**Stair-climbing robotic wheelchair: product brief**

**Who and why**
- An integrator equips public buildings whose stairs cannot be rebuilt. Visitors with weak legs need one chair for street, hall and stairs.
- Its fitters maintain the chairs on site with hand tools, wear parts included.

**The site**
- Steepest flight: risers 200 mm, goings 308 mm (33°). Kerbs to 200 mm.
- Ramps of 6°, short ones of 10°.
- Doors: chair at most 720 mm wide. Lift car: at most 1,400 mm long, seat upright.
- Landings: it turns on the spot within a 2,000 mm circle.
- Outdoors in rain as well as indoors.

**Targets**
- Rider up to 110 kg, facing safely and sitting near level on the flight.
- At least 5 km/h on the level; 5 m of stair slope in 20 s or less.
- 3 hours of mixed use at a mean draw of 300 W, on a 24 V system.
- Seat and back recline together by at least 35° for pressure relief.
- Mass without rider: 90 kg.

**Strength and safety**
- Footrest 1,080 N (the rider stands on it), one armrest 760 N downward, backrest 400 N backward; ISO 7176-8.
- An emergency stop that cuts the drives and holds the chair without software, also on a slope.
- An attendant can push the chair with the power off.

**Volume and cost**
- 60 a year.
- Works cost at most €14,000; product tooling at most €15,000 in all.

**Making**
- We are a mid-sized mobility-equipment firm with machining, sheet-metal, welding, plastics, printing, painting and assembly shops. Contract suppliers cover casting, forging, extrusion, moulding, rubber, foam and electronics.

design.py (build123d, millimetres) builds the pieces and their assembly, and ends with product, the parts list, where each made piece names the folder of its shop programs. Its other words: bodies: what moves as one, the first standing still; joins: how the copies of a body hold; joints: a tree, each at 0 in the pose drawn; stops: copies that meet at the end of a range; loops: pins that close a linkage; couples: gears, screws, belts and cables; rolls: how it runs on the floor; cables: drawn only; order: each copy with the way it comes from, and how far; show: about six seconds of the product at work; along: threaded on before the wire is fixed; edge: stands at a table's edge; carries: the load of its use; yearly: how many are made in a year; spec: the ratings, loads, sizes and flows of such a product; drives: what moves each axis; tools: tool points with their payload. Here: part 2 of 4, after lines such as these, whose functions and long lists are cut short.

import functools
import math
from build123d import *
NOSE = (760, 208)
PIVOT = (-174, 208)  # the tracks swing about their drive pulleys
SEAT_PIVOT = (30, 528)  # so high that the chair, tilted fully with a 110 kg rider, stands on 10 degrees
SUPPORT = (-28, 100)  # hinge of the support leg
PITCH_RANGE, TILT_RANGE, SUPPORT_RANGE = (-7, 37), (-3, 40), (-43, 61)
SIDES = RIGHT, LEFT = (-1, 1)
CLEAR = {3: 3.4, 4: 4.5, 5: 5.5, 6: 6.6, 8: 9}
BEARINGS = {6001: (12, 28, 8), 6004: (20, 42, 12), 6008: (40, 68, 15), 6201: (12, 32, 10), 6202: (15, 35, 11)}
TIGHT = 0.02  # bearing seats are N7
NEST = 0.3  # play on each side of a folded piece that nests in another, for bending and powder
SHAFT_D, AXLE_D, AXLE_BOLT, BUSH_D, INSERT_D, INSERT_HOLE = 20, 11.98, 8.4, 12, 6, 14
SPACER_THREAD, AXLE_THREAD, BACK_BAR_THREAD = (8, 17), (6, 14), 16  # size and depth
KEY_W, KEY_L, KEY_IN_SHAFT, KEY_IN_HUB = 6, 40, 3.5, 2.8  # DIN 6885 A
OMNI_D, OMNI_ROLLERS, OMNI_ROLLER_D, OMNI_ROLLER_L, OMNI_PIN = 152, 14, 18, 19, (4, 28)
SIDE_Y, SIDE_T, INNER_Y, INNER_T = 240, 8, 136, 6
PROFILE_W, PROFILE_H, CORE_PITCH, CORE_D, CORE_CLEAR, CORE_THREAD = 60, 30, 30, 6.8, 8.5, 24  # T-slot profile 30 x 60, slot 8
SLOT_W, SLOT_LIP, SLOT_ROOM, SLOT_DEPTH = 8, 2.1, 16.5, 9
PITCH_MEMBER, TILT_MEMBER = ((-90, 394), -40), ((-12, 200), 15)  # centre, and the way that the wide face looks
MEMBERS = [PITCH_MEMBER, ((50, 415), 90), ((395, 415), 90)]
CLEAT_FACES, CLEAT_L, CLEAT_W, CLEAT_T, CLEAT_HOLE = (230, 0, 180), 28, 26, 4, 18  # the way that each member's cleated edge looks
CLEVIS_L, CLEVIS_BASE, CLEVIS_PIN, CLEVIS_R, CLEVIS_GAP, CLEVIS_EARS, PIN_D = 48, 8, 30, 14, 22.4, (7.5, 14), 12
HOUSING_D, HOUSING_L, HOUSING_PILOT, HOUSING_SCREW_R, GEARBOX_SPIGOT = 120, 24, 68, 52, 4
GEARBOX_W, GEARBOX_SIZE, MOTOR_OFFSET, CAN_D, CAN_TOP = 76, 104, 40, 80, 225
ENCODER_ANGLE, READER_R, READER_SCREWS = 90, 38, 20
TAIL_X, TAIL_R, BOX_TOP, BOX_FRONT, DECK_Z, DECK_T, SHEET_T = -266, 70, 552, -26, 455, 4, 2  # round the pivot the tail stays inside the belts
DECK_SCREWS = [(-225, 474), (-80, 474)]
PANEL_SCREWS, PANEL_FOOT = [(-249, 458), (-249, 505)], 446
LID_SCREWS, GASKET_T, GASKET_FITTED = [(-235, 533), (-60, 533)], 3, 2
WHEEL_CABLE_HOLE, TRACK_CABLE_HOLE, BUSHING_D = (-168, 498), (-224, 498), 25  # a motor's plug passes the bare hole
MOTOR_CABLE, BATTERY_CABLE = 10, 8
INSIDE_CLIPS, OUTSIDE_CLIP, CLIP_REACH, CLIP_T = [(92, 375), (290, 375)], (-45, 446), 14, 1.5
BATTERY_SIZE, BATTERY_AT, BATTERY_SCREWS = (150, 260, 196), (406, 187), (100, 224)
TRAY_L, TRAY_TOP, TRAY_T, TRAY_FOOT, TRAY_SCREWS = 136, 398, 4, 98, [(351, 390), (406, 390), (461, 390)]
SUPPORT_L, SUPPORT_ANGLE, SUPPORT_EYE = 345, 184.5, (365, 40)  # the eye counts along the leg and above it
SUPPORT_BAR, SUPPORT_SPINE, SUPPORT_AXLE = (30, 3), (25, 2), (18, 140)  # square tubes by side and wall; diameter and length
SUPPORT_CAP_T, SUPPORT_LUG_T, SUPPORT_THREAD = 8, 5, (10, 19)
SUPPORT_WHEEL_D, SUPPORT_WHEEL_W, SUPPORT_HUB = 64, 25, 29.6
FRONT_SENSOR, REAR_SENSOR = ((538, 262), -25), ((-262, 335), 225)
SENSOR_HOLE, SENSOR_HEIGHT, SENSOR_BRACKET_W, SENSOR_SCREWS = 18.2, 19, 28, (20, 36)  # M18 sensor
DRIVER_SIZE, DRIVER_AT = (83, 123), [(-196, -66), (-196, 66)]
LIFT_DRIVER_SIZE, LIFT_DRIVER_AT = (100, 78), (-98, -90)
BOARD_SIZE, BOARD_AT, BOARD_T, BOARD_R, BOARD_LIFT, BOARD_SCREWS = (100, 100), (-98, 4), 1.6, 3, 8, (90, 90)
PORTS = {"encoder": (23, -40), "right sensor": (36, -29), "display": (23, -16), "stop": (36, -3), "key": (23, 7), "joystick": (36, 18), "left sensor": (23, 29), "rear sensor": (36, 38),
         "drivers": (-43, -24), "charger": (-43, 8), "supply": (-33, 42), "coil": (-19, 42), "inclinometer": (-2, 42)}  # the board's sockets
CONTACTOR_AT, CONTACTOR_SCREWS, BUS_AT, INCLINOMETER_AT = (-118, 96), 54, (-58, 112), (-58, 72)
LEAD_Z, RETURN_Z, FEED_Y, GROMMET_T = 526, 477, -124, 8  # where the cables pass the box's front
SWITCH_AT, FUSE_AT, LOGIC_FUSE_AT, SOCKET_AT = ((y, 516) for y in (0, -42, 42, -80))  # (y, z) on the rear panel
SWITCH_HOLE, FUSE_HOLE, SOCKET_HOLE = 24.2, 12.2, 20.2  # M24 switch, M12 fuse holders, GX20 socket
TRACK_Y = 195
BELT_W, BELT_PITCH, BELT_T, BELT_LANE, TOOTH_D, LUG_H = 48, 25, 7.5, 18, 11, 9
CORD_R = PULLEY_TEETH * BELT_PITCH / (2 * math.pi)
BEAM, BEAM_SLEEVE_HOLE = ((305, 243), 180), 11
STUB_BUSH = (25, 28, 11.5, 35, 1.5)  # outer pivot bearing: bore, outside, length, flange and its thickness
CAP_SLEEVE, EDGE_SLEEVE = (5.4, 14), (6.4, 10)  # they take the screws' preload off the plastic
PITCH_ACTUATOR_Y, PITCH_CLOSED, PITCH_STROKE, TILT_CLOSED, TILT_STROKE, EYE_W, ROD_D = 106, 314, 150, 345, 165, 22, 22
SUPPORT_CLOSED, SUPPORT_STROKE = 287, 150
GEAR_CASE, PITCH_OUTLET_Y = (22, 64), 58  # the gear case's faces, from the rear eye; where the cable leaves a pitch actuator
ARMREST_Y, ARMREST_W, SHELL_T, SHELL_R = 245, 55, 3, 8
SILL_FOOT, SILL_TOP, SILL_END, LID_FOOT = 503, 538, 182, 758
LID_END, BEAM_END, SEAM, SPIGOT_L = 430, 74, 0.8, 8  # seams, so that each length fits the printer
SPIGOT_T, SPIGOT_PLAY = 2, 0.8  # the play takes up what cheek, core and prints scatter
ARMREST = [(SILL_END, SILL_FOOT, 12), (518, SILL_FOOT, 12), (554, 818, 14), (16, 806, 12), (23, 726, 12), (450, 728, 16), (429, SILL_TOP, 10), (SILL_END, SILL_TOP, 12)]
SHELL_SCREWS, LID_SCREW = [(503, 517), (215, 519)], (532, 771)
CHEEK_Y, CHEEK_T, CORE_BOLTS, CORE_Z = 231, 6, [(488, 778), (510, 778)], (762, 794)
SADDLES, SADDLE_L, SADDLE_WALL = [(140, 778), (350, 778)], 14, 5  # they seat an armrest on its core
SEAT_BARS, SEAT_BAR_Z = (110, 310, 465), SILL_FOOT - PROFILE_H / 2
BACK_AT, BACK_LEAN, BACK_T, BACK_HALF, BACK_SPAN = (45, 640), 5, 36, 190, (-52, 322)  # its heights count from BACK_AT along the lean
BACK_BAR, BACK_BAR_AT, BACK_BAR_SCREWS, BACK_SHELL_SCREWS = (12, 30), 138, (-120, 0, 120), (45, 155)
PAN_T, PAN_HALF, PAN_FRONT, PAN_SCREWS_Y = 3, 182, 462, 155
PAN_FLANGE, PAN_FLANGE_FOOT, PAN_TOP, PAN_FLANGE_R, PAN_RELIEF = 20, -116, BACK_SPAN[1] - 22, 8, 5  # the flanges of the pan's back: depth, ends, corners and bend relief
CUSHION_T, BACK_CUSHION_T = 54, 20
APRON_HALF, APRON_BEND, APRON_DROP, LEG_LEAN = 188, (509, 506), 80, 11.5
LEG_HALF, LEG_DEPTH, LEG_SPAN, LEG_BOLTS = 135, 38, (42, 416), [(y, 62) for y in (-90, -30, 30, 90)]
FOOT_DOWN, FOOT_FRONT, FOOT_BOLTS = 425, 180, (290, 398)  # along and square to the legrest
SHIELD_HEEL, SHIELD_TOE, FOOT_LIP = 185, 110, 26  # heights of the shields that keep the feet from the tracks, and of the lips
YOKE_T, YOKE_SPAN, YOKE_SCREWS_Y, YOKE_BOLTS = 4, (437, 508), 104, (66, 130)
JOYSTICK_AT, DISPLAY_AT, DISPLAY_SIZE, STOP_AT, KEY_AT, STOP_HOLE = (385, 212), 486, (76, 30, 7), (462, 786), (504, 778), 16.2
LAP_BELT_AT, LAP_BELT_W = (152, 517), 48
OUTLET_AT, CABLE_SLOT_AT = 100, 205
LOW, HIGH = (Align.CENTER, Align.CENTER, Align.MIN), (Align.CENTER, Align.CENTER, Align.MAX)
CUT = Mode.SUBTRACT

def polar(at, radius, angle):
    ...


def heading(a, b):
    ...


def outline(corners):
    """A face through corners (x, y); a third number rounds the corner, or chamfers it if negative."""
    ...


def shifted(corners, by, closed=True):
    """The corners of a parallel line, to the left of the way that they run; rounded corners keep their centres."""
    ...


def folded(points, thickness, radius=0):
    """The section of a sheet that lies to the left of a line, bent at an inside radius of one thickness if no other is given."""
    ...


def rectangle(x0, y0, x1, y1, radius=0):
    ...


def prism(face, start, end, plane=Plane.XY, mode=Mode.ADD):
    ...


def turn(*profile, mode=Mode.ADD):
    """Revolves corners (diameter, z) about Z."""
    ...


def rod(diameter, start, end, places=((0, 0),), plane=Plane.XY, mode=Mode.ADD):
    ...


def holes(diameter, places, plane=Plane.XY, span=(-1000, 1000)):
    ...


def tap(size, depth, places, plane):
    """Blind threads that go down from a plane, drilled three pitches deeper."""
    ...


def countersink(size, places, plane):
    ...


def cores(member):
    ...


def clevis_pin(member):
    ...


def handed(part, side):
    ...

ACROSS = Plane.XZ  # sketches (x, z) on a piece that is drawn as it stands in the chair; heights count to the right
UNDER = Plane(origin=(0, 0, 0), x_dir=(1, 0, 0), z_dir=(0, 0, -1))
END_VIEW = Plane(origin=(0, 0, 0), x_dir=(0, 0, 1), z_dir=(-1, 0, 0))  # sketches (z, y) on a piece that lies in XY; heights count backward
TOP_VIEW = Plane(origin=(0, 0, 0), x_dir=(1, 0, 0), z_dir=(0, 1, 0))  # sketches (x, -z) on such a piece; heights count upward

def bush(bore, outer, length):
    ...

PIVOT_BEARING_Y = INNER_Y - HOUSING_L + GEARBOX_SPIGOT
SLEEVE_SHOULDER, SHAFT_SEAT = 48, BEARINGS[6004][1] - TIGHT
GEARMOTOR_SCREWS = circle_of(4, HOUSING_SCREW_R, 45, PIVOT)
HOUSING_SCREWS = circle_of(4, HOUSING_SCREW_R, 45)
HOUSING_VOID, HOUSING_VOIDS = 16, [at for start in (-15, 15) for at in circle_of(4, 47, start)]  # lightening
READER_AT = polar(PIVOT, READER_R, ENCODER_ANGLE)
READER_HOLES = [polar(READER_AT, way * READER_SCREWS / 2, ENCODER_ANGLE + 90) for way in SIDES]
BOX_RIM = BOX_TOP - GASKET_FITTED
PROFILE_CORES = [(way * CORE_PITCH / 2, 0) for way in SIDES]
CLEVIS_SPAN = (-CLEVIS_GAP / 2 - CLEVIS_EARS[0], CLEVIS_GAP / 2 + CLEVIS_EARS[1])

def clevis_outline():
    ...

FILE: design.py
def make_clevis():  # it stands on y = 0, its pin lies along z
    with BuildPart() as clevis:
        prism(clevis_outline(), *CLEVIS_SPAN)
        prism(rectangle(-CLEVIS_L, CLEVIS_BASE, CLEVIS_L, 2 * CLEVIS_PIN), -CLEVIS_GAP / 2, CLEVIS_GAP / 2, mode=CUT)
        holes(PIN_D, [(0, CLEVIS_PIN)], span=(CLEVIS_SPAN[0], 0))
        holes(10, [(0, CLEVIS_PIN)], span=(0, CLEVIS_SPAN[1]))
        holes(CLEAR[6], PROFILE_CORES, TOP_VIEW)
    return clevis.part


def make_pivot_housing():  # z is outward from the gearbox's face
    seat, pilot, top = GEARBOX_SPIGOT + BEARINGS[6008][2], HOUSING_PILOT - 0.1, HOUSING_L + INNER_T - 1
    bore = BEARINGS[6008][1] - TIGHT
    with BuildPart() as housing:
        turn((60, top, -0.5), (60, seat), (bore, seat), (bore, 0, -0.8), (HOUSING_D, 0, -1), (HOUSING_D, HOUSING_L, -1), (pilot, HOUSING_L), (pilot, top, -0.5))
        holes(CLEAR[8], HOUSING_SCREWS)
        holes(HOUSING_VOID, HOUSING_VOIDS)
    return housing.part


def around(at, dx, dy):
    return [(at[0] + i * dx / 2, at[1] + j * dy / 2) for i in SIDES for j in SIDES]


BATTERY_HOLES = around((0, 0), *BATTERY_SCREWS)


def make_battery_tray():
    """One of the two hangers that the pack slides on to from the front."""
    half, floor = TRAY_L / 2, BATTERY_AT[1] - TRAY_T
    with BuildPart() as tray:
        prism(folded([(TRAY_FOOT, floor), (INNER_Y, floor), (INNER_Y, TRAY_TOP)], TRAY_T), -half, half, END_VIEW)
        prism(rectangle(28 - half, floor + 28, half - 28, TRAY_TOP - 44, 15), 0, INNER_Y, mode=CUT)
        holes(CLEAR[6], [(x - BATTERY_AT[0], z) for x, z in TRAY_SCREWS])
        with BuildSketch(TOP_VIEW.offset(floor)):
            with Locations(*[(x, y) for x, y in BATTERY_HOLES if y < 0]):
                SlotCenterToCenter(3, CLEAR[6], rotation=90)
        extrude(amount=TRAY_T, mode=CUT)
    return tray.part


def make_sensor_bracket():
    """It stands on z = 0."""
    half, heel, top = SENSOR_BRACKET_W / 2, -SENSOR_SCREWS[1] - 7, SENSOR_HEIGHT + SENSOR_BRACKET_W / 2
    with BuildPart() as bracket:
        prism(folded([(heel, 0), (0, 0), (0, top)], SHEET_T), -half, half, ACROSS)
        holes(CLEAR[5], [(-back, 0) for back in SENSOR_SCREWS])
        holes(SENSOR_HOLE, [(0, SENSOR_HEIGHT)], Plane.YZ)
    return bracket.part


def foot_screws(at, size):
    return around(at, size[0] - 10, size[1] - 10)


def along_x(at, pitch):
    return [(at[0] + way * pitch / 2, at[1]) for way in SIDES]


# The electrics box is closed: lid and rear panel squeeze gaskets, and polyurethane sealant fills the play of the deck's flanges; the deck sheds the drivers' heat downward.
COVER_Y, PANEL_X = INNER_Y + INNER_T + NEST + SHEET_T, TAIL_X - GASKET_FITTED - SHEET_T
DECK_HALF, DECK_TOP = INNER_Y - NEST, DECK_Z + 28
DECK_M4 = [*(p for at in DRIVER_AT for p in foot_screws(at, DRIVER_SIZE)), *foot_screws(LIFT_DRIVER_AT, LIFT_DRIVER_SIZE), *along_x(CONTACTOR_AT, CONTACTOR_SCREWS), *along_x(BUS_AT, 32), *along_x(INCLINOMETER_AT, 32)]
DECK_M3 = around(BOARD_AT, *BOARD_SCREWS)


def make_deck():
    floor = DECK_Z - DECK_T
    with BuildPart() as deck:
        prism(folded([(-DECK_HALF, DECK_TOP), (-DECK_HALF, floor), (DECK_HALF, floor), (DECK_HALF, DECK_TOP)], DECK_T), -BOX_FRONT, -TAIL_X, END_VIEW)
        holes(CLEAR[5], DECK_SCREWS)
        holes(4, DECK_M4, TOP_VIEW, (floor, DECK_Z))
        holes(3, DECK_M3, TOP_VIEW, (floor, DECK_Z))
    return deck.part


def make_rear_panel():
    front = PANEL_SCREWS[0][0] + 8
    with BuildPart() as panel:
        prism(folded([(front, COVER_Y), (PANEL_X, COVER_Y), (PANEL_X, -COVER_Y), (front, -COVER_Y)], SHEET_T), PANEL_FOOT, BOX_RIM, TOP_VIEW)
        prism(rectangle(TAIL_X + 8, LID_SCREWS[0][1] - 12, 0, BOX_TOP + 10, 2), -COVER_Y, COVER_Y, mode=CUT)
        holes(CLEAR[5], PANEL_SCREWS)
        for size, places in ((SWITCH_HOLE, [SWITCH_AT]), (FUSE_HOLE, [FUSE_AT, LOGIC_FUSE_AT]), (SOCKET_HOLE, [SOCKET_AT])):
            holes(size, [(-y, z) for y, z in places], END_VIEW)
    return panel.part


def make_panel_gasket():  # of the lid gasket's sponge; it meets the rear edges of inner plates and deck, and x is the chair's y
    outer, inner = COVER_Y - 2 * SHEET_T, DECK_HALF - 2 * DECK_T
    half = [(outer, PANEL_FOOT, 2), (outer, BOX_RIM), (inner, BOX_RIM), (inner, DECK_Z + DECK_T, 4)]
    with BuildPart() as gasket:
        prism(outline(half + [(-p[0], *p[1:]) for p in half[::-1]]), 0, GASKET_T)
    return gasket.part


LID_FLAT, LID_EAVE = COVER_Y - 2 * SHEET_T, (PANEL_X - 3, TAIL_X + 7)


def make_deck_lid():
    foot, top, lip = LID_SCREWS[0][1] - 9, BOX_TOP + SHEET_T, BOX_FRONT + NEST + SHEET_T
    with BuildPart() as lid:
        prism(folded([(COVER_Y, foot), (COVER_Y, top), (-COVER_Y, top), (-COVER_Y, foot)], SHEET_T), 6 - BOX_FRONT, -TAIL_X - 10, END_VIEW)
        prism(rectangle(LID_EAVE[0], BOX_TOP, LID_EAVE[1], top), -COVER_Y, COVER_Y)
        prism(folded([(lip, LEAD_Z + 7), (lip, top), (LID_EAVE[0], top)], SHEET_T), 1 - LID_FLAT, LID_FLAT - 1)
        holes(CLEAR[5], LID_SCREWS)
    return lid.part


def make_lid_gasket():  # closed-cell EPDM sponge, squeezed by a third; x and y as in the chair
    (rear, eave), side, front = LID_EAVE, LID_FLAT - 1, BOX_FRONT - SHEET_T
    half = [(front, side), (eave, side), (eave, COVER_Y), (rear, COVER_Y)]
    with BuildPart() as gasket:
        prism(outline(half + [(x, -y) for x, y in half[::-1]]), 0, GASKET_T)
        prism(rectangle(TAIL_X + 4, 6 - INNER_Y, front - 10, INNER_Y - 6, 5), 0, GASKET_T, mode=CUT)
    return gasket.part


BOARD_TOP = DECK_Z + BOARD_LIFT + BOARD_T
FRONT_LEADS = {"encoder": 4, "right sensor": 4, "display": 9, "stop": 4, "key": 3, "joystick": 5, "left sensor": 4, "rear sensor": 4}
LIFT_OUTLETS, ACTUATOR_CABLE = {"right pitch": (36, -21), "tilt": (12, -7), "support": (36, 7), "left pitch": (12, 21)}, 6  # the actuator driver's sockets


def make_cable_grommet():
    """The wall that closes the box's front. Each cable is pressed down a slit from above, plug and all, before the lid goes on. x is the chair's y"""
    leads = [*((BOARD_AT[1] + PORTS[name][1], LEAD_Z, size) for name, size in FRONT_LEADS.items()), *((LIFT_DRIVER_AT[1] + y, LEAD_Z, ACTUATOR_CABLE) for _, y in LIFT_OUTLETS.values()),
             (FEED_Y, LEAD_Z, BATTERY_CABLE), (BUS_AT[1], RETURN_Z, BATTERY_CABLE)]
    half = [(DECK_HALF - DECK_T, DECK_Z, DECK_T), (DECK_HALF - DECK_T, DECK_TOP), (INNER_Y, DECK_TOP), (INNER_Y, BOX_RIM)]
    with BuildPart() as wall:
        prism(outline(half + [(-p[0], *p[1:]) for p in half[::-1]]), 0, GROMMET_T)
        for y, z, size in leads:
            holes(size, [(y, z)])
            prism(rectangle(y - 0.25, z, y + 0.25, BOX_RIM), 0, GROMMET_T, mode=CUT)
    return wall.part


def make_control_board():
    with BuildPart() as board:
        prism(rectangle(-BOARD_SIZE[0] / 2, -BOARD_SIZE[1] / 2, BOARD_SIZE[0] / 2, BOARD_SIZE[1] / 2, BOARD_R), 0, BOARD_T)
        holes(3.2, around((0, 0), *BOARD_SCREWS))
    return board.part


# ---- Support leg: a steel weldment; x runs along it from the hinge, y is above it, z across

SUPPORT_HALF = INNER_Y - 1.2  # 0.2 from the flange of each bush
SUPPORT_BAR_HALF = SUPPORT_HALF - SUPPORT_CAP_T
SUPPORT_PIN_L = SUPPORT_SPINE[0] + 2 * SUPPORT_LUG_T


def square_tube(side, wall, start, end, plane=Plane.XY):
    with BuildPart() as tube:
        with BuildSketch(plane.offset(start)):
            RectangleRounded(side, side, 1.5 * wall)
            RectangleRounded(side - 2 * wall, side - 2 * wall, 0.5 * wall, mode=CUT)
        extrude(amount=end - start)
    return tube.part


def make_support_bar():
    return square_tube(*SUPPORT_BAR, -SUPPORT_BAR_HALF, SUPPORT_BAR_HALF)


def make_support_cap():  # tapped in line after welding
    half = SUPPORT_BAR[0] / 2 - 1
    with BuildPart() as cap:
        prism(rectangle(-half, -half, half, half, 4), 0, SUPPORT_CAP_T)
        holes(8, [(0, 0)])
    return cap.part


def make_support_spine():
    return square_tube(*SUPPORT_SPINE, SUPPORT_BAR[0] / 2, SUPPORT_L - 18, Plane.YZ)


def make_support_lug():
    x, (eye_x, eye_y) = SUPPORT_L, SUPPORT_EYE
    with BuildPart() as lug:
        prism(outline([(x - 70, -7, 3), (x - 26, -7, 20), (x - 10, -17, 14), (x + 16, -17, 14), (eye_x + 16, eye_y + 14, 13), (eye_x - 10, eye_y + 14, 13), (x - 26, 7, 20), (x - 70, 7, 3)]), 0, SUPPORT_LUG_T)
        holes(SUPPORT_AXLE[0] + 0.2, [(x, 0)])
        holes(PIN_D + 0.3, [SUPPORT_EYE])
    return lug.part


def make_support_axle():
    diameter, length = SUPPORT_AXLE
    with BuildPart() as axle:
        Cylinder(diameter / 2, length)
        for end_face in (Plane.XY, UNDER):
            tap(*SUPPORT_THREAD, [(0, 0)], end_face.offset(length / 2))
    return axle.part


# ---- Seat: plates lie in XY; shells are drawn for the right side, with x forward, y up and z outward from the chair's middle

BACK = Pos(*BACK_AT) * Rot(0, 0, BACK_LEAN)  # x forward from the back's rear face, y up along it
BACK_BAR_X = SHELL_T + BACK_BAR[0] / 2
PAN_BACK_X = SHELL_T + BACK_BAR[0]
ARMREST_IN = ARMREST_Y - ARMREST_W
CORE_Y = CHEEK_Y - CHEEK_T
TOP_SLOPE = heading(ARMREST[3], ARMREST[2])


def on_back(x, y):
    place = (BACK * Pos(x, y)).position
    return place.X, place.Y


def on_armrest(x, z):
    """The plane of the armrest's top, at a place on it."""
    return Plane(Pos(x, ARMREST[3][1] + (x - ARMREST[3][0]) * math.tan(math.radians(TOP_SLOPE)), z) * Rot(0, 0, TOP_SLOPE) * Rot(-90, 0, 0))


@functools.cache
def armrest_body(inset=0, inner=ARMREST_IN):
    with BuildPart() as body:
        prism(outline(shifted(ARMREST, inset)), inner + inset, ARMREST_Y - inset)
        fillet(body.edges().group_by(Axis.Z)[0] + body.edges().group_by(Axis.Z)[-1], SHELL_R - inset)
    return body.part


def within(body, x0, y0, x1, y1, inner=0):
    return body & Solid.make_box(x1 - x0, y1 - y0, ARMREST_Y + 1, Plane((x0, y0, inner)))


def shell_screws(places):
    """Pads that reach the seat cheek, each with a countersunk hole."""
    rod(11, CHEEK_Y + CHEEK_T, ARMREST_Y - 1, places)
    holes(CLEAR[4], places, span=(CHEEK_Y, ARMREST_Y))
    countersink(4, places, Plane.XY.offset(ARMREST_Y))


def make_seat_side(side=RIGHT):
    """Sill and armrest post."""
    with BuildPart() as shell:
        add(within(armrest_body(), 0, 400, 600, LID_FOOT))
        prism(rectangle(0, 600, LID_END, 900), 0, ARMREST_Y, mode=CUT)
        add(armrest_body(SHELL_T), mode=CUT)
        prism(rectangle(0, 400, 513, SILL_TOP - 6), CHEEK_Y - 0.5, CHEEK_Y + CHEEK_T + 0.5, mode=CUT)  # the cheek passes
        shell_screws(SHELL_SCREWS)
    return handed(shell.part, side)


APRON_SCREWS = [(SEAT_BARS[2] + CORE_PITCH / 2, z) for z in (-150, 150, -50, 50)]  # the outer two hold the seat edge as well


def make_seat_edge():
    floor, half, screws = SILL_FOOT + PAN_T, ARMREST_IN - 0.3, APRON_SCREWS[:2]
    section = [(PAN_FRONT + 5, floor), (APRON_BEND[0] + 1, floor), (APRON_BEND[0] + 4, SILL_TOP, 10), (PAN_FRONT + 5, SILL_TOP, 4)]
    room = shifted(section, SHELL_T)
    with BuildPart() as edge:
        prism(outline(section), -half, half)
        prism(outline([(room[0][0], SILL_FOOT), (room[1][0], SILL_FOOT), *room[2:]]), SHELL_T - half, half - SHELL_T, mode=CUT)
        rod(18, floor, SILL_TOP - 1, screws, TOP_VIEW)  # screw wells
        holes(12.5, screws, TOP_VIEW, (floor + SHELL_T, SILL_TOP))
        holes(EDGE_SLEEVE[1], screws, TOP_VIEW)
    return edge.part


def make_armrest_lid(side=RIGHT):
    with BuildPart() as lid:
        add(within(armrest_body(), LID_END, LID_FOOT + 0.6, 600, 900))
        add(armrest_body(SHELL_T), mode=CUT)
        shell_screws([LID_SCREW])
        if side == RIGHT:  # seats of the display, the stop button and the on-off key
            top, (length, width, depth) = on_armrest(DISPLAY_AT, ARMREST_Y - ARMREST_W / 2), DISPLAY_SIZE
            prism(rectangle(-length / 2 - 3, -width / 2 - 3, length / 2 + 3, width / 2 + 3, 5), -depth - 2, -1, top)
            prism(rectangle(-length / 2 - 0.3, -width / 2 - 0.3, length / 2 + 0.3, width / 2 + 0.3, 3), -depth, 1, top, CUT)
            prism(rectangle(-length / 2 - 4, -10, length / 2 - 5, 10, 2), -depth - 3, -SHELL_T - 0.1, top, CUT)
            holes(STOP_HOLE, [STOP_AT, KEY_AT], span=(0, ARMREST_IN + 10))
    return handed(lid.part, side)


JOYSTICK_SCREWS = [(way * 19, 0) for way in SIDES]


def make_armrest_beam(side=RIGHT):
    """A sleeve that rides on the core by two saddles; a spigot at each end backs the seam."""
    middle, under = ARMREST_Y - ARMREST_W / 2, ARMREST[4][1]
    with BuildPart() as beam:
        add(within(armrest_body(), BEAM_END + SEAM, 700, LID_END - SEAM, 900))
        add(within(armrest_body(SHELL_T + SPIGOT_PLAY), BEAM_END - SPIGOT_L, 700, LID_END + SPIGOT_L, 900))
        add(armrest_body(SHELL_T + SPIGOT_PLAY + SPIGOT_T), mode=CUT)
        add(within(armrest_body(SHELL_T), BEAM_END + 8, 700, LID_END - 8, 900), mode=CUT)
        for x, _ in SADDLES:
            add(within(armrest_body(1), x - SADDLE_L / 2, 700, x + SADDLE_L / 2, 900, CORE_Y - SADDLE_WALL))
        prism(rectangle(BEAM_END, CORE_Z[0] - NEST, LID_END, CORE_Z[1] + NEST), CORE_Y, CHEEK_Y + 2 * NEST, mode=CUT)
        holes(CLEAR[5], SADDLES, span=(ARMREST_IN, CORE_Y))
        holes(11, SADDLES, span=(ARMREST_IN, ARMREST_IN + SHELL_T))  # for the driver
        with BuildSketch(TOP_VIEW.offset(under - 1)):  # cable outlets
            with Locations((OUTLET_AT + 8, 4 - middle)):
                Polygon((-22, 0), (-12, -13), (12, -13), (22, 0), (12, 13), (-12, 13))
            if side == RIGHT:
                with Locations((CABLE_SLOT_AT, 4 - middle)):
                    SlotOverall(64, 14)
        extrude(amount=7, mode=CUT)
        if side == LEFT:  # seat of the joystick
            top = on_armrest(*JOYSTICK_AT)
            rod(8, -9, -1, JOYSTICK_SCREWS, top)
            holes(22.4, [(0, 0)], top, (-10, 1))
            holes(2.3, JOYSTICK_SCREWS, top, (-10, 1))
    return handed(beam.part, side)


def back_slab(inset, front):
    foot, top = BACK_SPAN
    face_on = Plane(BACK * Rot(0, 90, 0))  # sketches (-z, y), heights forward
    with BuildPart() as slab:
        prism(outline([(10, foot - inset), (10, top - inset), (inset - BACK_HALF, top - inset, 24 - inset), (inset - BACK_HALF, foot - inset)]), inset, front, face_on)
        rear = slab.faces().sort_by(Axis(face_on.origin, face_on.z_dir))[0]
        fillet([e for e in rear.edges() if e.center().Z > 0 and e.center().Y > BACK_AT[1]], SHELL_R - inset)
    return slab.part


def make_back_shell(side=RIGHT):
    """Half of the backrest, with the band that runs round into the armrest."""
    screws, face_on = [(-z, BACK_BAR_AT) for z in BACK_SHELL_SCREWS], Plane(BACK * Rot(0, 90, 0))
    with BuildPart() as shell:
        add(back_slab(0, BACK_T))
        add(within(armrest_body(0, -20), 0, 700, BEAM_END, 900))
        add(armrest_body(SHELL_T, -20), mode=CUT)
        add(back_slab(SHELL_T, 2 * BACK_T), mode=CUT)
        rod(16, -12, SHELL_T, screws, face_on)
        holes(CLEAR[5], screws, face_on, (-30, 30))
        holes(10, screws, face_on, (-30, SHELL_T - 5))
        split(bisect_by=Plane.XY.offset(0.1))
    return handed(shell.part, side)


SEAT_BAR_CORES = [p for x in SEAT_BARS for p in cores(((x, SEAT_BAR_Z), 90))]


def make_seat_cheek(side=RIGHT):
    (x, z), foot = SEAT_PIVOT, SEAT_BAR_Z - 20
    with BuildPart() as cheek:
        prism(outline([(x - 20, z - 12, 19), (75, foot, 30), (502, foot, 10), (511, SILL_FOOT + 8, 10), (542, CORE_Z[1], 6), (474, CORE_Z[1], 6), (444, SILL_TOP - 8, 10), (75, SILL_TOP - 8, 30), (x - 10, z + 27, 17)]), 0, CHEEK_T)
        holes(BUSH_D, [SEAT_PIVOT])
        holes(CLEAR[8], SEAT_BAR_CORES)
        countersink(8, SEAT_BAR_CORES, Plane.XY.offset(CHEEK_T))
        holes(CLEAR[6], CORE_BOLTS + [LAP_BELT_AT])
        holes(4, SHELL_SCREWS + [LID_SCREW])
    return handed(cheek.part, side)


BACK_BAR_BOLT = on_back(BACK_BAR_X, BACK_BAR_AT)


def make_armrest_core():
    with BuildPart() as core:
        prism(rectangle(BACK_BAR_BOLT[0] - 10, CORE_Z[0], CORE_BOLTS[1][0] + 12, CORE_Z[1], 6), 0, CHEEK_T)
        holes(CLEAR[6], [BACK_BAR_BOLT])
        holes(6, CORE_BOLTS)
        holes(5, SADDLES)
    return core.part


def make_back_bar():
    with BuildPart() as bar:
        Box(*BACK_BAR, 2 * CORE_Y)
        tap(6, BACK_BAR_THREAD, [(0, 0)], Plane.XY.offset(CORE_Y))
        tap(6, BACK_BAR_THREAD, [(0, 0)], UNDER.offset(CORE_Y))
        holes(6, [(0, z) for z in BACK_BAR_SCREWS], Plane.YZ)
        holes(5, [(0, way * z) for z in BACK_SHELL_SCREWS for way in SIDES], Plane.YZ)
    return bar.part


PAN_SCREWS = [(x + way * CORE_PITCH / 2, z) for x, way in zip(SEAT_BARS, (1, 1, -1)) for z in (-PAN_SCREWS_Y, PAN_SCREWS_Y)]
PAN_CORNER = on_back(PAN_BACK_X, (SILL_FOOT - on_back(PAN_BACK_X, 0)[1]) / math.cos(math.radians(BACK_LEAN)))


def make_seat_pan():  # a flange on each side of the cushion carries the reclined rider above the back bar
    face_on, from_above = Plane(BACK * Rot(0, 90, 0)), Plane(BACK * TOP_VIEW.location)
    half, tip = PAN_HALF + PAN_T, PAN_BACK_X + PAN_FLANGE
    with BuildPart() as pan:
        prism(folded([(tip, half), (PAN_BACK_X, half), (PAN_BACK_X, -half), (tip, -half)], PAN_T), PAN_FLANGE_FOOT, PAN_TOP, from_above)
        fillet(pan.edges().filter_by(Axis.Z).group_by(SortBy.LENGTH)[0], PAN_FLANGE_R)
        prism(folded([on_back(PAN_BACK_X, PAN_FLANGE_FOOT), PAN_CORNER, (PAN_FRONT, SILL_FOOT)], PAN_T), -PAN_HALF, PAN_HALF)
        for way in SIDES:
            prism(rectangle(way * (PAN_HALF - 2 * PAN_T), PAN_FLANGE_FOOT - PAN_RELIEF, way * half, PAN_FLANGE_FOOT, 2), 0, BACK_T, face_on, CUT)
        holes(CLEAR[6], PAN_SCREWS, TOP_VIEW, (SILL_FOOT, SILL_TOP))
        holes(CLEAR[6], [(z, BACK_BAR_AT) for z in BACK_BAR_SCREWS], face_on, (0, BACK_T))
        for k in range(-3, 4):  # lightening and airing
            prism(rectangle(44 * k - 13, -80, 44 * k + 13, 100, 12), 0, BACK_T, face_on, CUT)
            for x0, x1 in ((155, 270), (350, 425)):
                prism(rectangle(x0, 44 * k - 13, x1, 44 * k + 13, 12), SILL_FOOT, SILL_TOP, TOP_VIEW, CUT)
    return pan.part


def cushion(length, width, thickness, edge):
    with BuildPart() as pad:
        extrude(rectangle(-length / 2, -width / 2, length / 2, width / 2, 24), thickness, taper=2)
        fillet(pad.edges().group_by(Axis.Z)[-1], edge)
    return pad.part


SEAT_CUSHION = (PAN_FRONT - 82, 2 * PAN_HALF)
BACK_CUSHION = (372, 2 * (PAN_HALF - PAN_T - 1))


def make_seat_cushion():
    return cushion(*SEAT_CUSHION, CUSHION_T, 16)


def make_back_cushion():
    return cushion(*BACK_CUSHION, BACK_CUSHION_T, 6)


LEG = Pos(*APRON_BEND) * Rot(0, 0, LEG_LEAN) * Pos(-PAN_T, 0)  # the origin of legrest and footplate: x forward from the legrest's face, y up along it
LEG_FACE = Plane(Rot(180, 0, 0) * Rot(0, 90, 0))  # sketches (z, way down) on them, heights forward
FOOT_HOLES, YOKE_HOLES = ([(-LEG_DEPTH / 2 - PAN_T, -down) for down in bolts] for bolts in (FOOT_BOLTS, YOKE_BOLTS))
YOKE_TOP = SILL_FOOT - PROFILE_H
YOKE_SCREWS = [(x, way * YOKE_SCREWS_Y) for x, _ in SEAT_BAR_CORES[-2:] for way in SIDES]


def on_legrest(x, y):
    place = (LEG * Pos(x, y)).position
    return place.X, place.Y


def make_apron():
    with BuildPart() as apron:
        prism(folded([polar(APRON_BEND, APRON_DROP, LEG_LEAN - 90), APRON_BEND, (PAN_FRONT + 4, APRON_BEND[1])], PAN_T), -APRON_HALF, APRON_HALF)
        holes(CLEAR[6], APRON_SCREWS, TOP_VIEW, (SILL_FOOT, SILL_TOP))
        holes(CLEAR[6], LEG_BOLTS, Plane(LEG * LEG_FACE.location), (-5, 5))
    return apron.part


def make_legrest():
    with BuildPart() as legrest:
        prism(folded([(-LEG_DEPTH, -LEG_HALF), (0, -LEG_HALF), (0, LEG_HALF), (-LEG_DEPTH, LEG_HALF)], PAN_T), *LEG_SPAN, ACROSS)
        holes(CLEAR[6], LEG_BOLTS, LEG_FACE, (-5, 5))
        holes(CLEAR[8], FOOT_HOLES)
        holes(CLEAR[6], YOKE_HOLES)
    return legrest.part


def make_legrest_yoke():  # it leads the footplate's moment from the legrest's flanges into the front seat bar
    (rear, front), half, toe = YOKE_SPAN, LEG_HALF - PAN_T - NEST, -YOKE_BOLTS[1] - 13
    foot = on_legrest(1 - LEG_DEPTH, toe)[1]
    with BuildPart() as yoke:
        prism(folded([(half, foot), (half, YOKE_TOP), (-half, YOKE_TOP), (-half, foot)], YOKE_T), -front - 40, -rear, END_VIEW)
        prism(outline([(rear, YOKE_TOP), (rear, 440, 8), (490, 425, 22), (*on_legrest(1 - LEG_DEPTH, toe), 8), (*on_legrest(-7, toe), 8), (front, YOKE_TOP - 14, 10), (front, YOKE_TOP)]),
              -half, half, mode=Mode.INTERSECT)
        prism(rectangle(rear + 14, -80, front - 14, 80, 10), YOKE_TOP - YOKE_T, YOKE_TOP, TOP_VIEW, CUT)
        holes(CLEAR[6], YOKE_SCREWS, TOP_VIEW)
        holes(CLEAR[6], [on_legrest(*at) for at in YOKE_HOLES])
    return yoke.part


def make_footplate():  # the lips stiffen the floor, so that the rider may stand on it; water runs off at the corners
    half, floor, heel = LEG_HALF + NEST + PAN_T, -FOOT_DOWN, -LEG_DEPTH - 2
    flat, back, toe = half - 2 * PAN_T - 1, heel - 2 * PAN_T - 1, FOOT_FRONT + 2 * PAN_T + 1
    with BuildPart() as plate:
        prism(folded([(-half, floor + SHIELD_HEEL), (-half, floor), (half, floor), (half, floor + SHIELD_HEEL)], PAN_T), -FOOT_FRONT, -heel, END_VIEW)
        prism(outline([(heel, floor), (FOOT_FRONT, floor), (FOOT_FRONT, floor + SHIELD_TOE, 30), (30, floor + SHIELD_HEEL, 40), (heel, floor + SHIELD_HEEL, 12)]), -half, half, mode=Mode.INTERSECT)
        prism(folded([(back, floor + FOOT_LIP), (back, floor), (toe - PAN_T, floor), (toe - PAN_T, floor + PAN_T - FOOT_LIP)], PAN_T), -flat, flat)
        holes(CLEAR[8], FOOT_HOLES)
    return plate.part


# ---- Bought units, by their outsides

GEARBOX_Y = INNER_Y - HOUSING_L

def make_track_gearmotor(side=RIGHT):
    """z is outward from its flange; the motor stands upright behind the output."""
    half, upright = GEARBOX_SIZE / 2, Plane(origin=(-MOTOR_OFFSET, 0, -GEARBOX_W / 2), x_dir=(1, 0, 0), z_dir=(0, 1, 0))
    with BuildPart() as unit:
        prism(rectangle(-half, -half, half, half, 16), -GEARBOX_W, 0)
        rod(67.9, 0, GEARBOX_SPIGOT)
        rod(58, -40, half + 6, plane=upright)
        rod(CAN_D - 4, half + 6, CAN_TOP - 44, plane=upright)
        rod(CAN_D - 8, CAN_TOP - 44, CAN_TOP, plane=upright)  # brake and encoder
        prism(rectangle(-37, -37, 37, 37, 8), half + 4, half + 14, upright)
        holes(60, [(0, 0)], span=(0, GEARBOX_SPIGOT))
        holes(35.1, [(0, 0)])
        holes(44, [(0, 0)], span=(-GEARBOX_W + 10, -10))
        holes(8, HOUSING_SCREWS, span=(-18, 0))
    return handed(unit.part, side)


def make_gearmotor_output():
    with BuildPart() as hub:
        turn((20, -1, -0.5), (20, -GEARBOX_W, -0.5), (35, -GEARBOX_W), (35, 10.1 - GEARBOX_W), (43, 10.1 - GEARBOX_W), (43, -10.1), (35, -10.1), (35, -1))
        prism(rectangle(0, -KEY_W / 2, SHAFT_D / 2 + KEY_IN_HUB, KEY_W / 2), -GEARBOX_W, 0, mode=CUT)
    return hub.part


def actuator_case(closed, motor_d, motor_at, motor_l):
    """Along x from the rear eye, whose pin lies along z; the motor stands beside the tube at (y, z)."""
    rear, front = GEAR_CASE
    with BuildPart() as case:
        prism(outline([(-13, -13, 12.9), (24, -13), (24, 13), (-13, 13, 12.9)]), -EYE_W / 2, EYE_W / 2)
        with BuildSketch(Plane.YZ.offset(rear)):
            with Locations((motor_at[0] / 2, motor_at[1] / 2)):
                SlotCenterToCenter(math.hypot(*motor_at), motor_d, rotation=heading((0, 0), motor_at))
        extrude(amount=front - rear)
        rod(38, front, closed - 42, plane=Plane.YZ)
        rod(motor_d - 2, front, front + motor_l, [motor_at], Plane.YZ)
        holes(ROD_D + 0.1, [(0, 0)], Plane.YZ, (66, closed))
        holes(PIN_D + 0.1, [(0, 0)])
    return case.part


def actuator_rod(closed):
    """Its eye is at the origin."""
    with BuildPart() as part:
        rod(ROD_D, 68 - closed, 12, plane=Plane.YZ)
        holes(PIN_D + 0.1, [(0, 0)])
    return part.part


PITCH_MOTOR, TILT_MOTOR, SUPPORT_MOTOR = (52, (0, -48), 115), (46, (-45, 0), 95), (46, (-45, 0), 105)


def make_pitch_actuator():
    return actuator_case(PITCH_CLOSED, *PITCH_MOTOR)


def make_pitch_rod():
    return actuator_rod(PITCH_CLOSED)


def make_tilt_actuator():
    return actuator_case(TILT_CLOSED, *TILT_MOTOR)


def make_tilt_rod():
    return actuator_rod(TILT_CLOSED)


def make_support_actuator():
    return actuator_case(SUPPORT_CLOSED, *SUPPORT_MOTOR)


def make_support_rod():
    return actuator_rod(SUPPORT_CLOSED)


def make_support_wheel():
    half, tread = SUPPORT_HUB / 2, SUPPORT_WHEEL_W / 2
    side = [(PIN_D + 0.1, half, -0.5), (24, half, -0.5), (24, tread - 3), (46, tread - 3), (46, tread), (SUPPORT_WHEEL_D, tread, 5)]
    with BuildPart() as wheel:
        turn(*side, *[(p[0], -p[1], *p[2:]) for p in side[::-1]])
    return wheel.part


def make_cleat():  # one leg lies on z = 0, the other on x = 0
    with BuildPart() as cleat:
        prism(outline([(0, 0), (CLEAT_L, 0), (CLEAT_L, CLEAT_T, 1), (CLEAT_T, CLEAT_T, 4), (CLEAT_T, CLEAT_L, 1), (0, CLEAT_L)]), -CLEAT_W / 2, CLEAT_W / 2, ACROSS)
        holes(CLEAR[6], [(CLEAT_HOLE, 0)])
        holes(CLEAR[6], [(0, CLEAT_HOLE)], Plane.YZ)
    return cleat.part


BATTERY_POSTS = [(-50, way * 95) for way in SIDES]  # plus on the right


def make_battery():
    """It stands upright on z = 0."""
    with BuildPart() as pack:
        Box(*BATTERY_SIZE, align=LOW)
        fillet(pack.edges().filter_by(Axis.X), 5)
        rod(18, 0, BATTERY_SIZE[2] + 10, BATTERY_POSTS)
        holes(6, BATTERY_HOLES, span=(0, 12))
    return pack.part


DRIVER_H, SOCKET_SIZE = 24, (14, 14, 24)


def driver_case(size, sockets):
    """A potted driver on its cooling plate, with its keyed sockets."""
    with BuildPart() as unit:
        prism(rectangle(-size[0] / 2, -size[1] / 2, size[0] / 2, size[1] / 2, 4), 0, 3)
        prism(rectangle(-size[0] / 2, 10 - size[1] / 2, size[0] / 2, size[1] / 2 - 10, 2), 3, DRIVER_H)
        with Locations(*[(x, y, DRIVER_H) for x, y in sockets]):
            Box(*SOCKET_SIZE, align=LOW)
        holes(CLEAR[4], foot_screws((0, 0), size))
    return unit.part


DRIVER_SOCKETS = [(x, y) for x in (-28, 28) for y in (-36, 0, 36)]
LIFT_PLUS, LIFT_MINUS, LIFT_BUS_IN, LIFT_BUS_OUT = (-24, 21), (-6, 21), (-42, 21), (-42, -7)


def make_motor_driver():
    return driver_case(DRIVER_SIZE, DRIVER_SOCKETS)


def make_actuator_driver():
    return driver_case(LIFT_DRIVER_SIZE, [LIFT_PLUS, LIFT_MINUS, LIFT_BUS_IN, LIFT_BUS_OUT, *LIFT_OUTLETS.values()])


def footed(pitch, width):
    prism(rectangle(-pitch / 2 - 5, -width / 2, pitch / 2 + 5, width / 2, 4), 0, 3)
    holes(CLEAR[4], along_x((0, 0), pitch))


def make_contactor():
    with BuildPart() as unit:
        footed(CONTACTOR_SCREWS, 20)
        rod(42, 0, 36)
        rod(12, 36, 48, [(0, way * 11) for way in SIDES])
    return unit.part


def make_bus_post():
    with BuildPart() as unit:
        footed(32, 20)
        rod(22, 0, 16)
        rod(14, 16, 48)
    return unit.part


def make_inclinometer():
    with BuildPart() as unit:
        footed(32, 30)
        Box(22, 30, 16, align=LOW)
    return unit.part


def panel_unit(front, thread, thread_l, rear=None):
    """A unit for a panel hole: its collar lies on z = 0, the thread runs down. front and rear are corners (diameter, z)."""
    with BuildPart() as unit:
        turn(*front, (front[-1][0], 0), (thread, 0), (thread, -thread_l), *(rear or []), (0, rear[-1][1] if rear else -thread_l))
    return unit.part


def make_main_switch():
    with BuildPart() as unit:
        add(panel_unit([(0, 10), (46, 10, 3)], 24, 12, [(22, -12), (22, -40)]))
        with Locations((0, 0, 10)):
            Box(12, 40, 6, align=LOW)
    return unit.part


def make_charge_socket():  # it goes in from behind the panel
    return panel_unit([(0, 13.5), (14, 13.5), (14, 8.5), (20, 8.5), (20, 2.5), (24, 2.5)], 20, 13, [(17, -13), (17, -12)])


def make_fuse_holder():
    return panel_unit([(0, 9), (11, 9, 1), (11, 3), (15, 3, -0.5)], 12, 11, [(10.5, -11), (10.5, -28)])


def make_step_sensor():
    return panel_unit([(0, 6), (16, 6), (16, 4), (25, 4, -1)], 18, 34)


def make_stop_button():
    return panel_unit([(0, 27), (30, 27, 7), (30, 13, 1.5), (13, 13), (13, 5), (20, 5, 1)], 16, 10, [(15, -10), (15, -28)])


def make_on_off_key():
    return panel_unit([(0, 3), (13, 3, 0.5), (13, 2), (19, 2, -1)], 16, 10, [(15, -10), (15, -24)])


def make_panel_nut(thread):
    with BuildPart() as nut:
        with BuildSketch():
            RegularPolygon(thread / 2 + 2.5, 6, major_radius=False)
            Circle(thread / 2, mode=CUT)
        extrude(amount=4)
    return nut.part


def make_joystick():
    with BuildPart() as unit:
        prism(rectangle(-24, -14, 24, 14, 12), 0, 2.5)
        turn((0, -30), (22, -30), (22, 0), (27, 0), (27, 7, 2), (18, 9), (22, 13, 1), (12, 17), (8, 24), (8, 30), (17, 34, 4), (20, 56, 8), (0, 58))  # sensor, boot and knob
        holes(3.2, JOYSTICK_SCREWS)
    return unit.part


def make_display():
    with BuildPart() as unit:
        prism(rectangle(-DISPLAY_SIZE[0] / 2, -DISPLAY_SIZE[1] / 2, DISPLAY_SIZE[0] / 2, DISPLAY_SIZE[1] / 2, 3), -DISPLAY_SIZE[2], 0)
    return unit.part


def make_encoder_ring():
    return bush(SLEEVE_SHOULDER + 0.06, 56, 6)


def make_encoder_reader():
    with BuildPart() as unit:
        prism(rectangle(28.5 - READER_R, -14, 8, 14, 2), 0, 7)
        places = [(0, way * READER_SCREWS / 2) for way in SIDES]
        holes(CLEAR[3], places)
        holes(6, places, span=(4, 7))
    return unit.part


def make_lap_belt():
    """Buckled, on the seat cushion; as it lies in the chair."""
    (x, z), top = LAP_BELT_AT, SILL_FOOT + PAN_T + CUSHION_T
    half = [(CHEEK_Y, z - 12), (CHEEK_Y, z + 20), (PAN_HALF, top + 2)]
    with BuildPart() as belt:
        prism(folded(half + [(-y, height) for y, height in half[::-1]], 2), x - LAP_BELT_W / 2, x + LAP_BELT_W / 2, Plane.YZ)
        prism(rectangle(x - 29, -38, x + 29, 38, 8), top, top + 15)
        holes(CLEAR[6], [LAP_BELT_AT], ACROSS)
    return belt.part


def clip_middle(cable_d):
    return cable_d / 2 + 0.1 + CLIP_T


def make_cable_clip(cable_d):
    """It lies on z = 0, screwed down at the origin; the cable runs along x."""
    centre = [(CLIP_REACH, clip_middle(cable_d))]
    with BuildPart() as clip:
        prism(outline([(-6, -6, 5), (6, -6, 5), (6, CLIP_REACH), (-6, CLIP_REACH)]), 0, 2)
        rod(2 * clip_middle(cable_d), -6, 6, centre, Plane.YZ)
        holes(cable_d + 0.2, centre, Plane.YZ)
        holes(CLEAR[5], [(0, 0)])
    return clip.part


def make_cable_bushing():  # split, so that it closes round the cable behind its plug
    with BuildPart() as bushing:
        turn((MOTOR_CABLE, 1.5, 0.5), (MOTOR_CABLE, -INNER_T - 1, 0.5), (BUSHING_D, -INNER_T - 1, -0.8), (BUSHING_D, 0), (BUSHING_D + 4, 0), (BUSHING_D + 4, 1.5, 0.5))
    return bushing.part


# ---- Standard parts

def screw_body(size, length, head, socket):
    """head: corners (diameter, z) from the top down to the shank; socket: across flats and depth."""
    with BuildPart() as screw:
        turn((0, head[0][1]), *head, (size, -length, -min(0.6, 0.12 * size)), (0, -length))
        with BuildSketch(Plane.XY.offset(head[0][1])):
            RegularPolygon(socket[0] / 2, 6, major_radius=False)
        extrude(amount=-socket[1], mode=CUT)
    return screw.part


def make_cap_screw(size, length):
    head, key = {3: (5.5, 2.5), 4: (7, 3), 5: (8.5, 4), 6: (10, 5), 8: (13, 6)}[size]
    return screw_body(size, length, [(head, size, -0.08 * size), (head, 0), (size, 0)], (key, 0.55 * size))


def make_button_screw(size, length):
    (head, key), high = {4: (7.6, 2.5), 5: (9.5, 3), 6: (10.5, 4), 8: (14, 5)}[size], 0.55 * size
    return screw_body(size, length, [(0.52 * head, high), (head, 0.35 * high, 0.4 * high), (head, 0), (size, 0)], (key, 0.6 * high))


def make_countersunk_screw(size, length):
    return screw_body(size, length, [(2.24 * size, 0), (size, -0.62 * size)], (0.6 * size, 0.45 * size))


def make_set_screw(size, length):
    return screw_body(size, length, [(size, 0)], (size / 2, 0.6 * size))


def make_tapping_screw():  # 2.9 x 9.5
    with BuildPart() as screw:
        turn((0, 2.4), (5.6, 2.4, 1.2), (5.6, 0), (2.9, 0), (2.9, -7.2), (0.6, -9.5), (0, -9.5))
    return screw.part


def make_shoulder_screw(shoulder, length, thread, thread_l):  # ISO 7379; its shoulder seats on z = 0
    head = {10: (16, 7), 12: (18, 9)}[shoulder]
    return screw_body(thread, thread_l, [(head[0], length + head[1], -0.6), (head[0], length), (shoulder - 0.03, length), (shoulder - 0.03, 0), (thread, 0)], (shoulder / 2, 4.2))


def make_nut(size, high, insert=0):
    flats = {4: 7, 6: 10, 8: 13, 10: 16}[size]
    with BuildPart() as nut:
        with BuildSketch():
            RegularPolygon(flats / 2, 6, major_radius=False)
        extrude(amount=high)
        if insert:
            rod(0.9 * flats, high, insert)
        holes(size, [(0, 0)])
    return nut.part


def make_hammer_nut():  # for slot 8; its shoulders lie on z = 0, the slot runs along x
    with BuildPart() as nut:
        prism(outline([(-8, 0), (-8, -4.2, -1.8), (8, -4.2, -1.8), (8, 0)]), -3.9, 3.9, Plane.YZ)
        Box(7.8, 7.8, 1.6, align=LOW)
        holes(6, [(0, 0)])
    return nut.part


def make_ring(bore, outer, length):
    with BuildPart() as ring:
        turn((bore, 0), (outer, 0), (outer, length), (bore, length))
    return ring.part


def make_bearing_ring(number, outer_ring):
    bore, outer, width = BEARINGS[number]
    race, seal = bore + 0.32 * (outer - bore), bore + 0.78 * (outer - bore)
    with BuildPart() as ring:
        if outer_ring:
            turn((race + 0.6, 0.5), (seal, 0.5), (seal, 0), (outer, 0, -0.3), (outer, width, -0.3), (seal, width), (seal, width - 0.5), (race + 0.6, width - 0.5))
        else:
            turn((bore, 0), (race, 0), (race, width), (bore, width))
    return ring.part


def make_pivot_bush():  # 10 x 12 x 7, its flange on z = 0
    with BuildPart() as part:
        turn((10.03, 1), (10.03, -6), (12, -6, -0.4), (12, 0), (18, 0), (18, 1))
    return part.part


def make_stub_bush():  # its flange on z = 0
    bore, outer, length, flange, thickness = STUB_BUSH
    with BuildPart() as part:
        turn((bore + 0.03, thickness, -0.5), (bore + 0.03, thickness - length), (outer, thickness - length, -0.5), (outer, 0), (flange, 0), (flange, thickness))
    return part.part


def make_dowel_pin():
    with BuildPart() as pin:
        turn((0, 0), (OMNI_PIN[0], 0, -0.4), (*OMNI_PIN, -0.4), (0, OMNI_PIN[1]))
    return pin.part


def make_key():
    with BuildPart() as key:
        with BuildSketch():
            SlotOverall(KEY_L, KEY_W)
        extrude(amount=KEY_W)
    return key.part


def make_standoff():  # M3, male and female
    with BuildPart() as post:
        with BuildSketch():
            RegularPolygon(2.75, 6, major_radius=False)
        extrude(amount=BOARD_LIFT)
        rod(3, -5, 0)
        holes(3, [(0, 0)], span=(2, BOARD_LIFT))
    return post.part


def make_insert():  # M5 x 8
    with BuildPart() as insert:
        turn((5, 0), (5, -8), (6, -8), (6, 0))
    return insert.part


# ---- Where each copy goes, in the order of assembly
# Each machine screw and actuator pin without a lock nut is set with medium thread locker; those of fenders and discs have a nylon patch, as the locker cracks ABS.

PLACES, BODIES, JOINS, JOINTS, STOPS, COUPLES, LOOPS, DRIVES, STEPS = {}, {"frame": []}, [], [], [], [], [], [], [[]]
NAME = {RIGHT: "right", LEFT: "left"}
UP, DOWN, FORWARD, BACKWARD = (0, 0, 1), (0, 0, -1), (1, 0, 0), (-1, 0, 0)
UPRIGHT = Rot(90, 0, 0)  # stands a piece up that is drawn in XY, with its z to the right


def point(at, y=0):
    return [at[0], y, at[1]]


def outward(side, at, y, spin=0):
    """z outward at that distance from the middle, x at the angle spin above the forward direction."""
    return Pos(at[0], side * y, at[1]) * Rot(-90 * side, 0, 0) * Rot(0, 0, -side * spin)


def inward(side, at, y, spin=0):
    return outward(side, at, y, spin) * Rot(180, 0, 0)


def plate(side, y, thickness):
    return Pos(0, side * y + thickness * (side == LEFT), 0) * UPRIGHT


def member_place(member, y=0):
    """A profile's own y is the way that its wide face looks."""
    return Pos(*point(member[0], y)) * UPRIGHT * Rot(0, 0, member[1] - 90)


def z_of(place):
    return tuple(round(v, 6) for v in Plane(place).z_dir)


def copy(piece, place, body="frame"):
    PLACES.setdefault(piece, []).append(place)
    BODIES.setdefault(body, []).append(name := f"{piece}-{len(PLACES[piece])}")
    return name


def step(copies, way=None, travel=None, **more):
    STEPS[-1].append({"put": list(copies), **({"from": list(way), "travel": travel} if way else {}), **more})
    return copies


def fit(piece, place, body="frame", way=None, travel=None, **more):
    return step([copy(piece, place, body)], way, travel, **more)[0]


def fit_along(piece, places, body="frame", travel=40):
    """Copies that each come in along their own z."""
    names = [copy(piece, place, body) for place in places]
    for way in dict.fromkeys(map(z_of, places)):
        step([name for name, place in zip(names, places) if z_of(place) == way], way, travel)
    return names


def screw(kind, size, length, places, body="frame"):
    return fit_along(f"{kind} screw M{size}x{length}", places, body, length + 4)


def begin():
    STEPS.append([])


def end(name, way=None, travel=None, **more):
    """Closes a group that is built aside, and puts it in."""
    steps = STEPS.pop()
    STEPS[-1].append({"group": name, "steps": steps})
    step(["@" + name], way, travel, **more)


def hinge(name, on, at, axis=(0, 1, 0), **more):
    JOINTS.append({"name": name, "type": "hinge", "on": on, "moves": name, "at": list(at), "axis": list(axis), **more})
    return name


def bearing(number, place, housing, outer_body, inner_body, flip=False):
    """A bearing whose z = 0 face is at the place; it is pressed in along z, or against it."""
    rings = [copy(f"Bearing {number} outer", place, outer_body), copy(f"Bearing {number} inner", place, inner_body)]
    step(rings, [v * (-1 if flip else 1) for v in z_of(place)], 25)
    JOINS.append([rings[0], housing, "press"])
    return rings[1]


def bearing_pair(number, middle, length, hub, turning, fixed):
    return [bearing(number, middle * Rot(turn, 0, 0) * Pos(0, 0, length / 2 - BEARINGS[number][2]), hub, turning, fixed) for turn in (0, 180)]


def hammer_nuts(places, body):
    """Under screws that stand at these places on a profile's face; they slide in from its right end."""
    for place in sorted(places, key=lambda p: -p.position.Y):
        fit("Hammer nut", Plane(place.position, (0, 1, 0), z_of(place)).location * Pos(0, 0, -SLOT_LIP), body, (0, -1, 0), place.position.Y + 250)


def clevis(member, y, body, side):
    """Its tapped ear lies toward that side."""
    place = member_place(member, y) * Pos(0, PROFILE_H / 2, 0) * Rot(0, 180 * (side == LEFT), 0)
    seats = [place * Pos(x, 0, 0) * Rot(-90, 0, 0) for x, _ in PROFILE_CORES]
    hammer_nuts(seats, body)
    name = fit("Clevis", place, body, z_of(seats[0]), 20)
    screw("Cap", 6, 16, [seat * Pos(0, 0, CLEVIS_BASE) for seat in seats], body)
    return name


def actuator(name, piece, base, tip, y, side, closed, stroke, driven, path):
    """Hangs an actuator from the frame's clevis at base; tip is its rod's eye."""
    angle, out = heading(base, tip), math.dist(base, tip) - closed
    case, rod_body = hinge(name + " actuator", "frame", point(base, y)), name + " rod"
    pair = [copy(piece + " actuator", outward(side, base, side * y, angle), case), copy(piece + " rod", outward(side, tip, side * y, angle), rod_body)]
    step(pair, path=path)
    JOINTS.append({"name": rod_body, "type": "slide", "on": case, "moves": rod_body, "at": point(tip, y), "axis": point(polar((0, 0), 1, angle)), "range": [-out, stroke - out]})
    LOOPS.append({"between": [rod_body, driven], "at": point(tip, y), "axis": [0, 1, 0]})
    return pair


def actuator_pin(at, y, side, body, way=-90):
    fit("Actuator pin", inward(side, at, side * y + CLEVIS_GAP / 2), body, path=[[0, -side * 50, 0], [*point(polar((0, 0), 320, way))]])


def on_deck(at, height=0):
    return Pos(*at, DECK_Z + height)


def on_panel(at):
    return Pos(PANEL_X, *at) * Rot(0, -90, 0)


def panel_mount(piece, thread, place, panel, body="frame"):
    name = fit_along(piece, [place], body, 50)[0]
    fit_along(f"Panel nut M{thread}", [place * Rot(180, 0, 0) * Pos(0, 0, panel)], body, 27 if thread == 16 else 34)
    return name


def step_sensor(side, y, at, angle):
    """On its bracket, on the outer face of a plate."""
    place = outward(side, at, y, angle)
    fit_along("Sensor bracket", [place], travel=20)
    screw("Button", 5, 8, [place * Pos(-back, 0, SHEET_T) for back in SENSOR_SCREWS])
    panel_mount("Step sensor", 18, place * Pos(0, 0, SENSOR_HEIGHT) * Rot(0, 90, 0), SHEET_T)


def cable_clips(piece, places):
    clips = [Plane(place.position, Vector(UP).cross(Vector(z_of(place))), z_of(place)).location for place in places]
    fit_along(piece, clips, travel=20)
    screw("Button", 5, 8, [place * Pos(0, 0, 2) for place in clips])


PITCH_BASE, PITCH_TIP = clevis_pin(PITCH_MEMBER), clevis_pin(BEAM)
TILT_LUG = ((SEAT_BARS[1], SEAT_BAR_Z), -90)
TILT_BASE, TILT_TIP = clevis_pin(TILT_MEMBER), clevis_pin(TILT_LUG)
SUPPORT_LUG = (TILT_MEMBER[0], TILT_MEMBER[1] + 180)
SUPPORT_BASE, SUPPORT_WHEEL_AT = clevis_pin(SUPPORT_LUG), polar(SUPPORT, SUPPORT_L, SUPPORT_ANGLE)
SUPPORT_TIP = polar(polar(SUPPORT, SUPPORT_EYE[0], SUPPORT_ANGLE), SUPPORT_EYE[1], SUPPORT_ANGLE - 90)
NOSE_SPIN = 90 - math.degrees(-(NOSE[0] - PIVOT[0]) % BELT_PITCH / CORD_R)  # a tooth gap meets the first tooth past the top


def fit_core():
    hinge("pitch", "frame", point(PIVOT), range=list(PITCH_RANGE))
    hinge("tilt", "frame", point(SEAT_PIVOT), (0, -1, 0), range=list(TILT_RANGE))
    walls = {LEFT: fit("Inner plate", plate(LEFT, INNER_Y, INNER_T))}
    step([copy("Cross member", member_place(member)) for member in MEMBERS + [TILT_MEMBER]], (0, -1, 0), 20)
    cleats = []
    for (centre, _), face in zip(MEMBERS, CLEAT_FACES):  # they hold the members while no side plate is on
        edge, way = polar(centre, PROFILE_W / 2, face), point(polar((0, 0), 1, face))
        places = [Plane(point(edge, side * INNER_Y), (0, -side, 0), way).location for side in SIDES]
        hammer_nuts([place * Pos(CLEAT_HOLE, 0) for place in places], "frame")
        fit_along("Cleat", places, travel=20)
        screw("Button", 6, 10, [place * Pos(CLEAT_HOLE, 0, CLEAT_T) for place in places])
        cleats += [place * Pos(CLEAT_T, 0, CLEAT_HOLE) * Rot(0, 90, 0) for place in places]
    for side in SIDES[::-1]:
        clevis(PITCH_MEMBER, side * PITCH_ACTUATOR_Y, "frame", side)
    for member in (TILT_MEMBER, SUPPORT_LUG):
        clevis(member, 0, "frame", LEFT)
    pair = actuator("tilt", "Tilt", TILT_BASE, TILT_TIP, 0, RIGHT, TILT_CLOSED, TILT_STROKE, "tilt", [point(polar((0, 0), 50, heading(TILT_BASE, TILT_TIP))), [0, -250, 0]])
    actuator_pin(TILT_BASE, 0, LEFT, "frame", -60)
    DRIVES.append({"joint": "tilt", "by": pair, "rated": 500, "peak": 730, "speed": 3, "brake": True})  # 3000 N on a lever of 167 to 244; its self-locking screw is the brake
    walls[RIGHT] = fit("Inner plate", plate(RIGHT, INNER_Y, INNER_T), "frame", (0, -1, 0), 20)
    outside = INNER_Y + INNER_T
    screw("Button", 8, 25, [outward(side, at, outside) for side in SIDES for at in cores(TILT_MEMBER)])
    screw("Button", 6, 10, cleats)
    fit("Encoder reader", outward(RIGHT, READER_AT, outside, ENCODER_ANGLE), "frame", (0, -1, 0), 20)
    screw("Cap", 3, 8, [outward(RIGHT, at, outside + 4) for at in READER_HOLES])
    step_sensor(LEFT, outside, *REAR_SENSOR)
    for side in SIDES:
        cable_clips("Cable clip", [inward(side, at, INNER_Y) for at in INSIDE_CLIPS])
        cable_clips("Motor cable clip", [outward(side, OUTSIDE_CLIP, outside)])
        JOINS.append([fit_along("Pivot bush", [inward(side, SUPPORT, INNER_Y)], travel=12)[0], walls[side], "press"])
        fit("Battery tray", Pos(BATTERY_AT[0], 0) * Rot(0, 0, 180 * (side == LEFT)) * UPRIGHT, "frame", (0, -side, 0), 20)
        screw("Button", 6, 10, [inward(side, at, INNER_Y - TRAY_T) for at in TRAY_SCREWS])
        track = hinge(f"{NAME[side]} track", "frame", point(PIVOT, side * TRACK_Y))
        begin()
        housing = fit("Pivot housing", outward(side, PIVOT, GEARBOX_Y))
        bearing(6008, outward(side, PIVOT, PIVOT_BEARING_Y), housing, "frame", "pitch", flip=True)
        end(f"{NAME[side]} pivot housing", (0, -side, 0), 30)
        pair = [copy(f"Track gearmotor {NAME[side]}", plate(side, GEARBOX_Y, 0) * Pos(*PIVOT)), copy("Gearmotor output", outward(side, PIVOT, GEARBOX_Y, 90), track)]
        step(pair, path=[[0, -side * 10, 0], [-160, 0, 0]])
        screw("Button", 8, 45, [outward(side, at, outside) for at in GEARMOTOR_SCREWS])
        DRIVES.append({"joint": track, "by": pair, "rated": 86, "peak": 140, "speed": 210, "brake": True})  # 1.28 N m at 2975 rpm, 85:1, 80 %
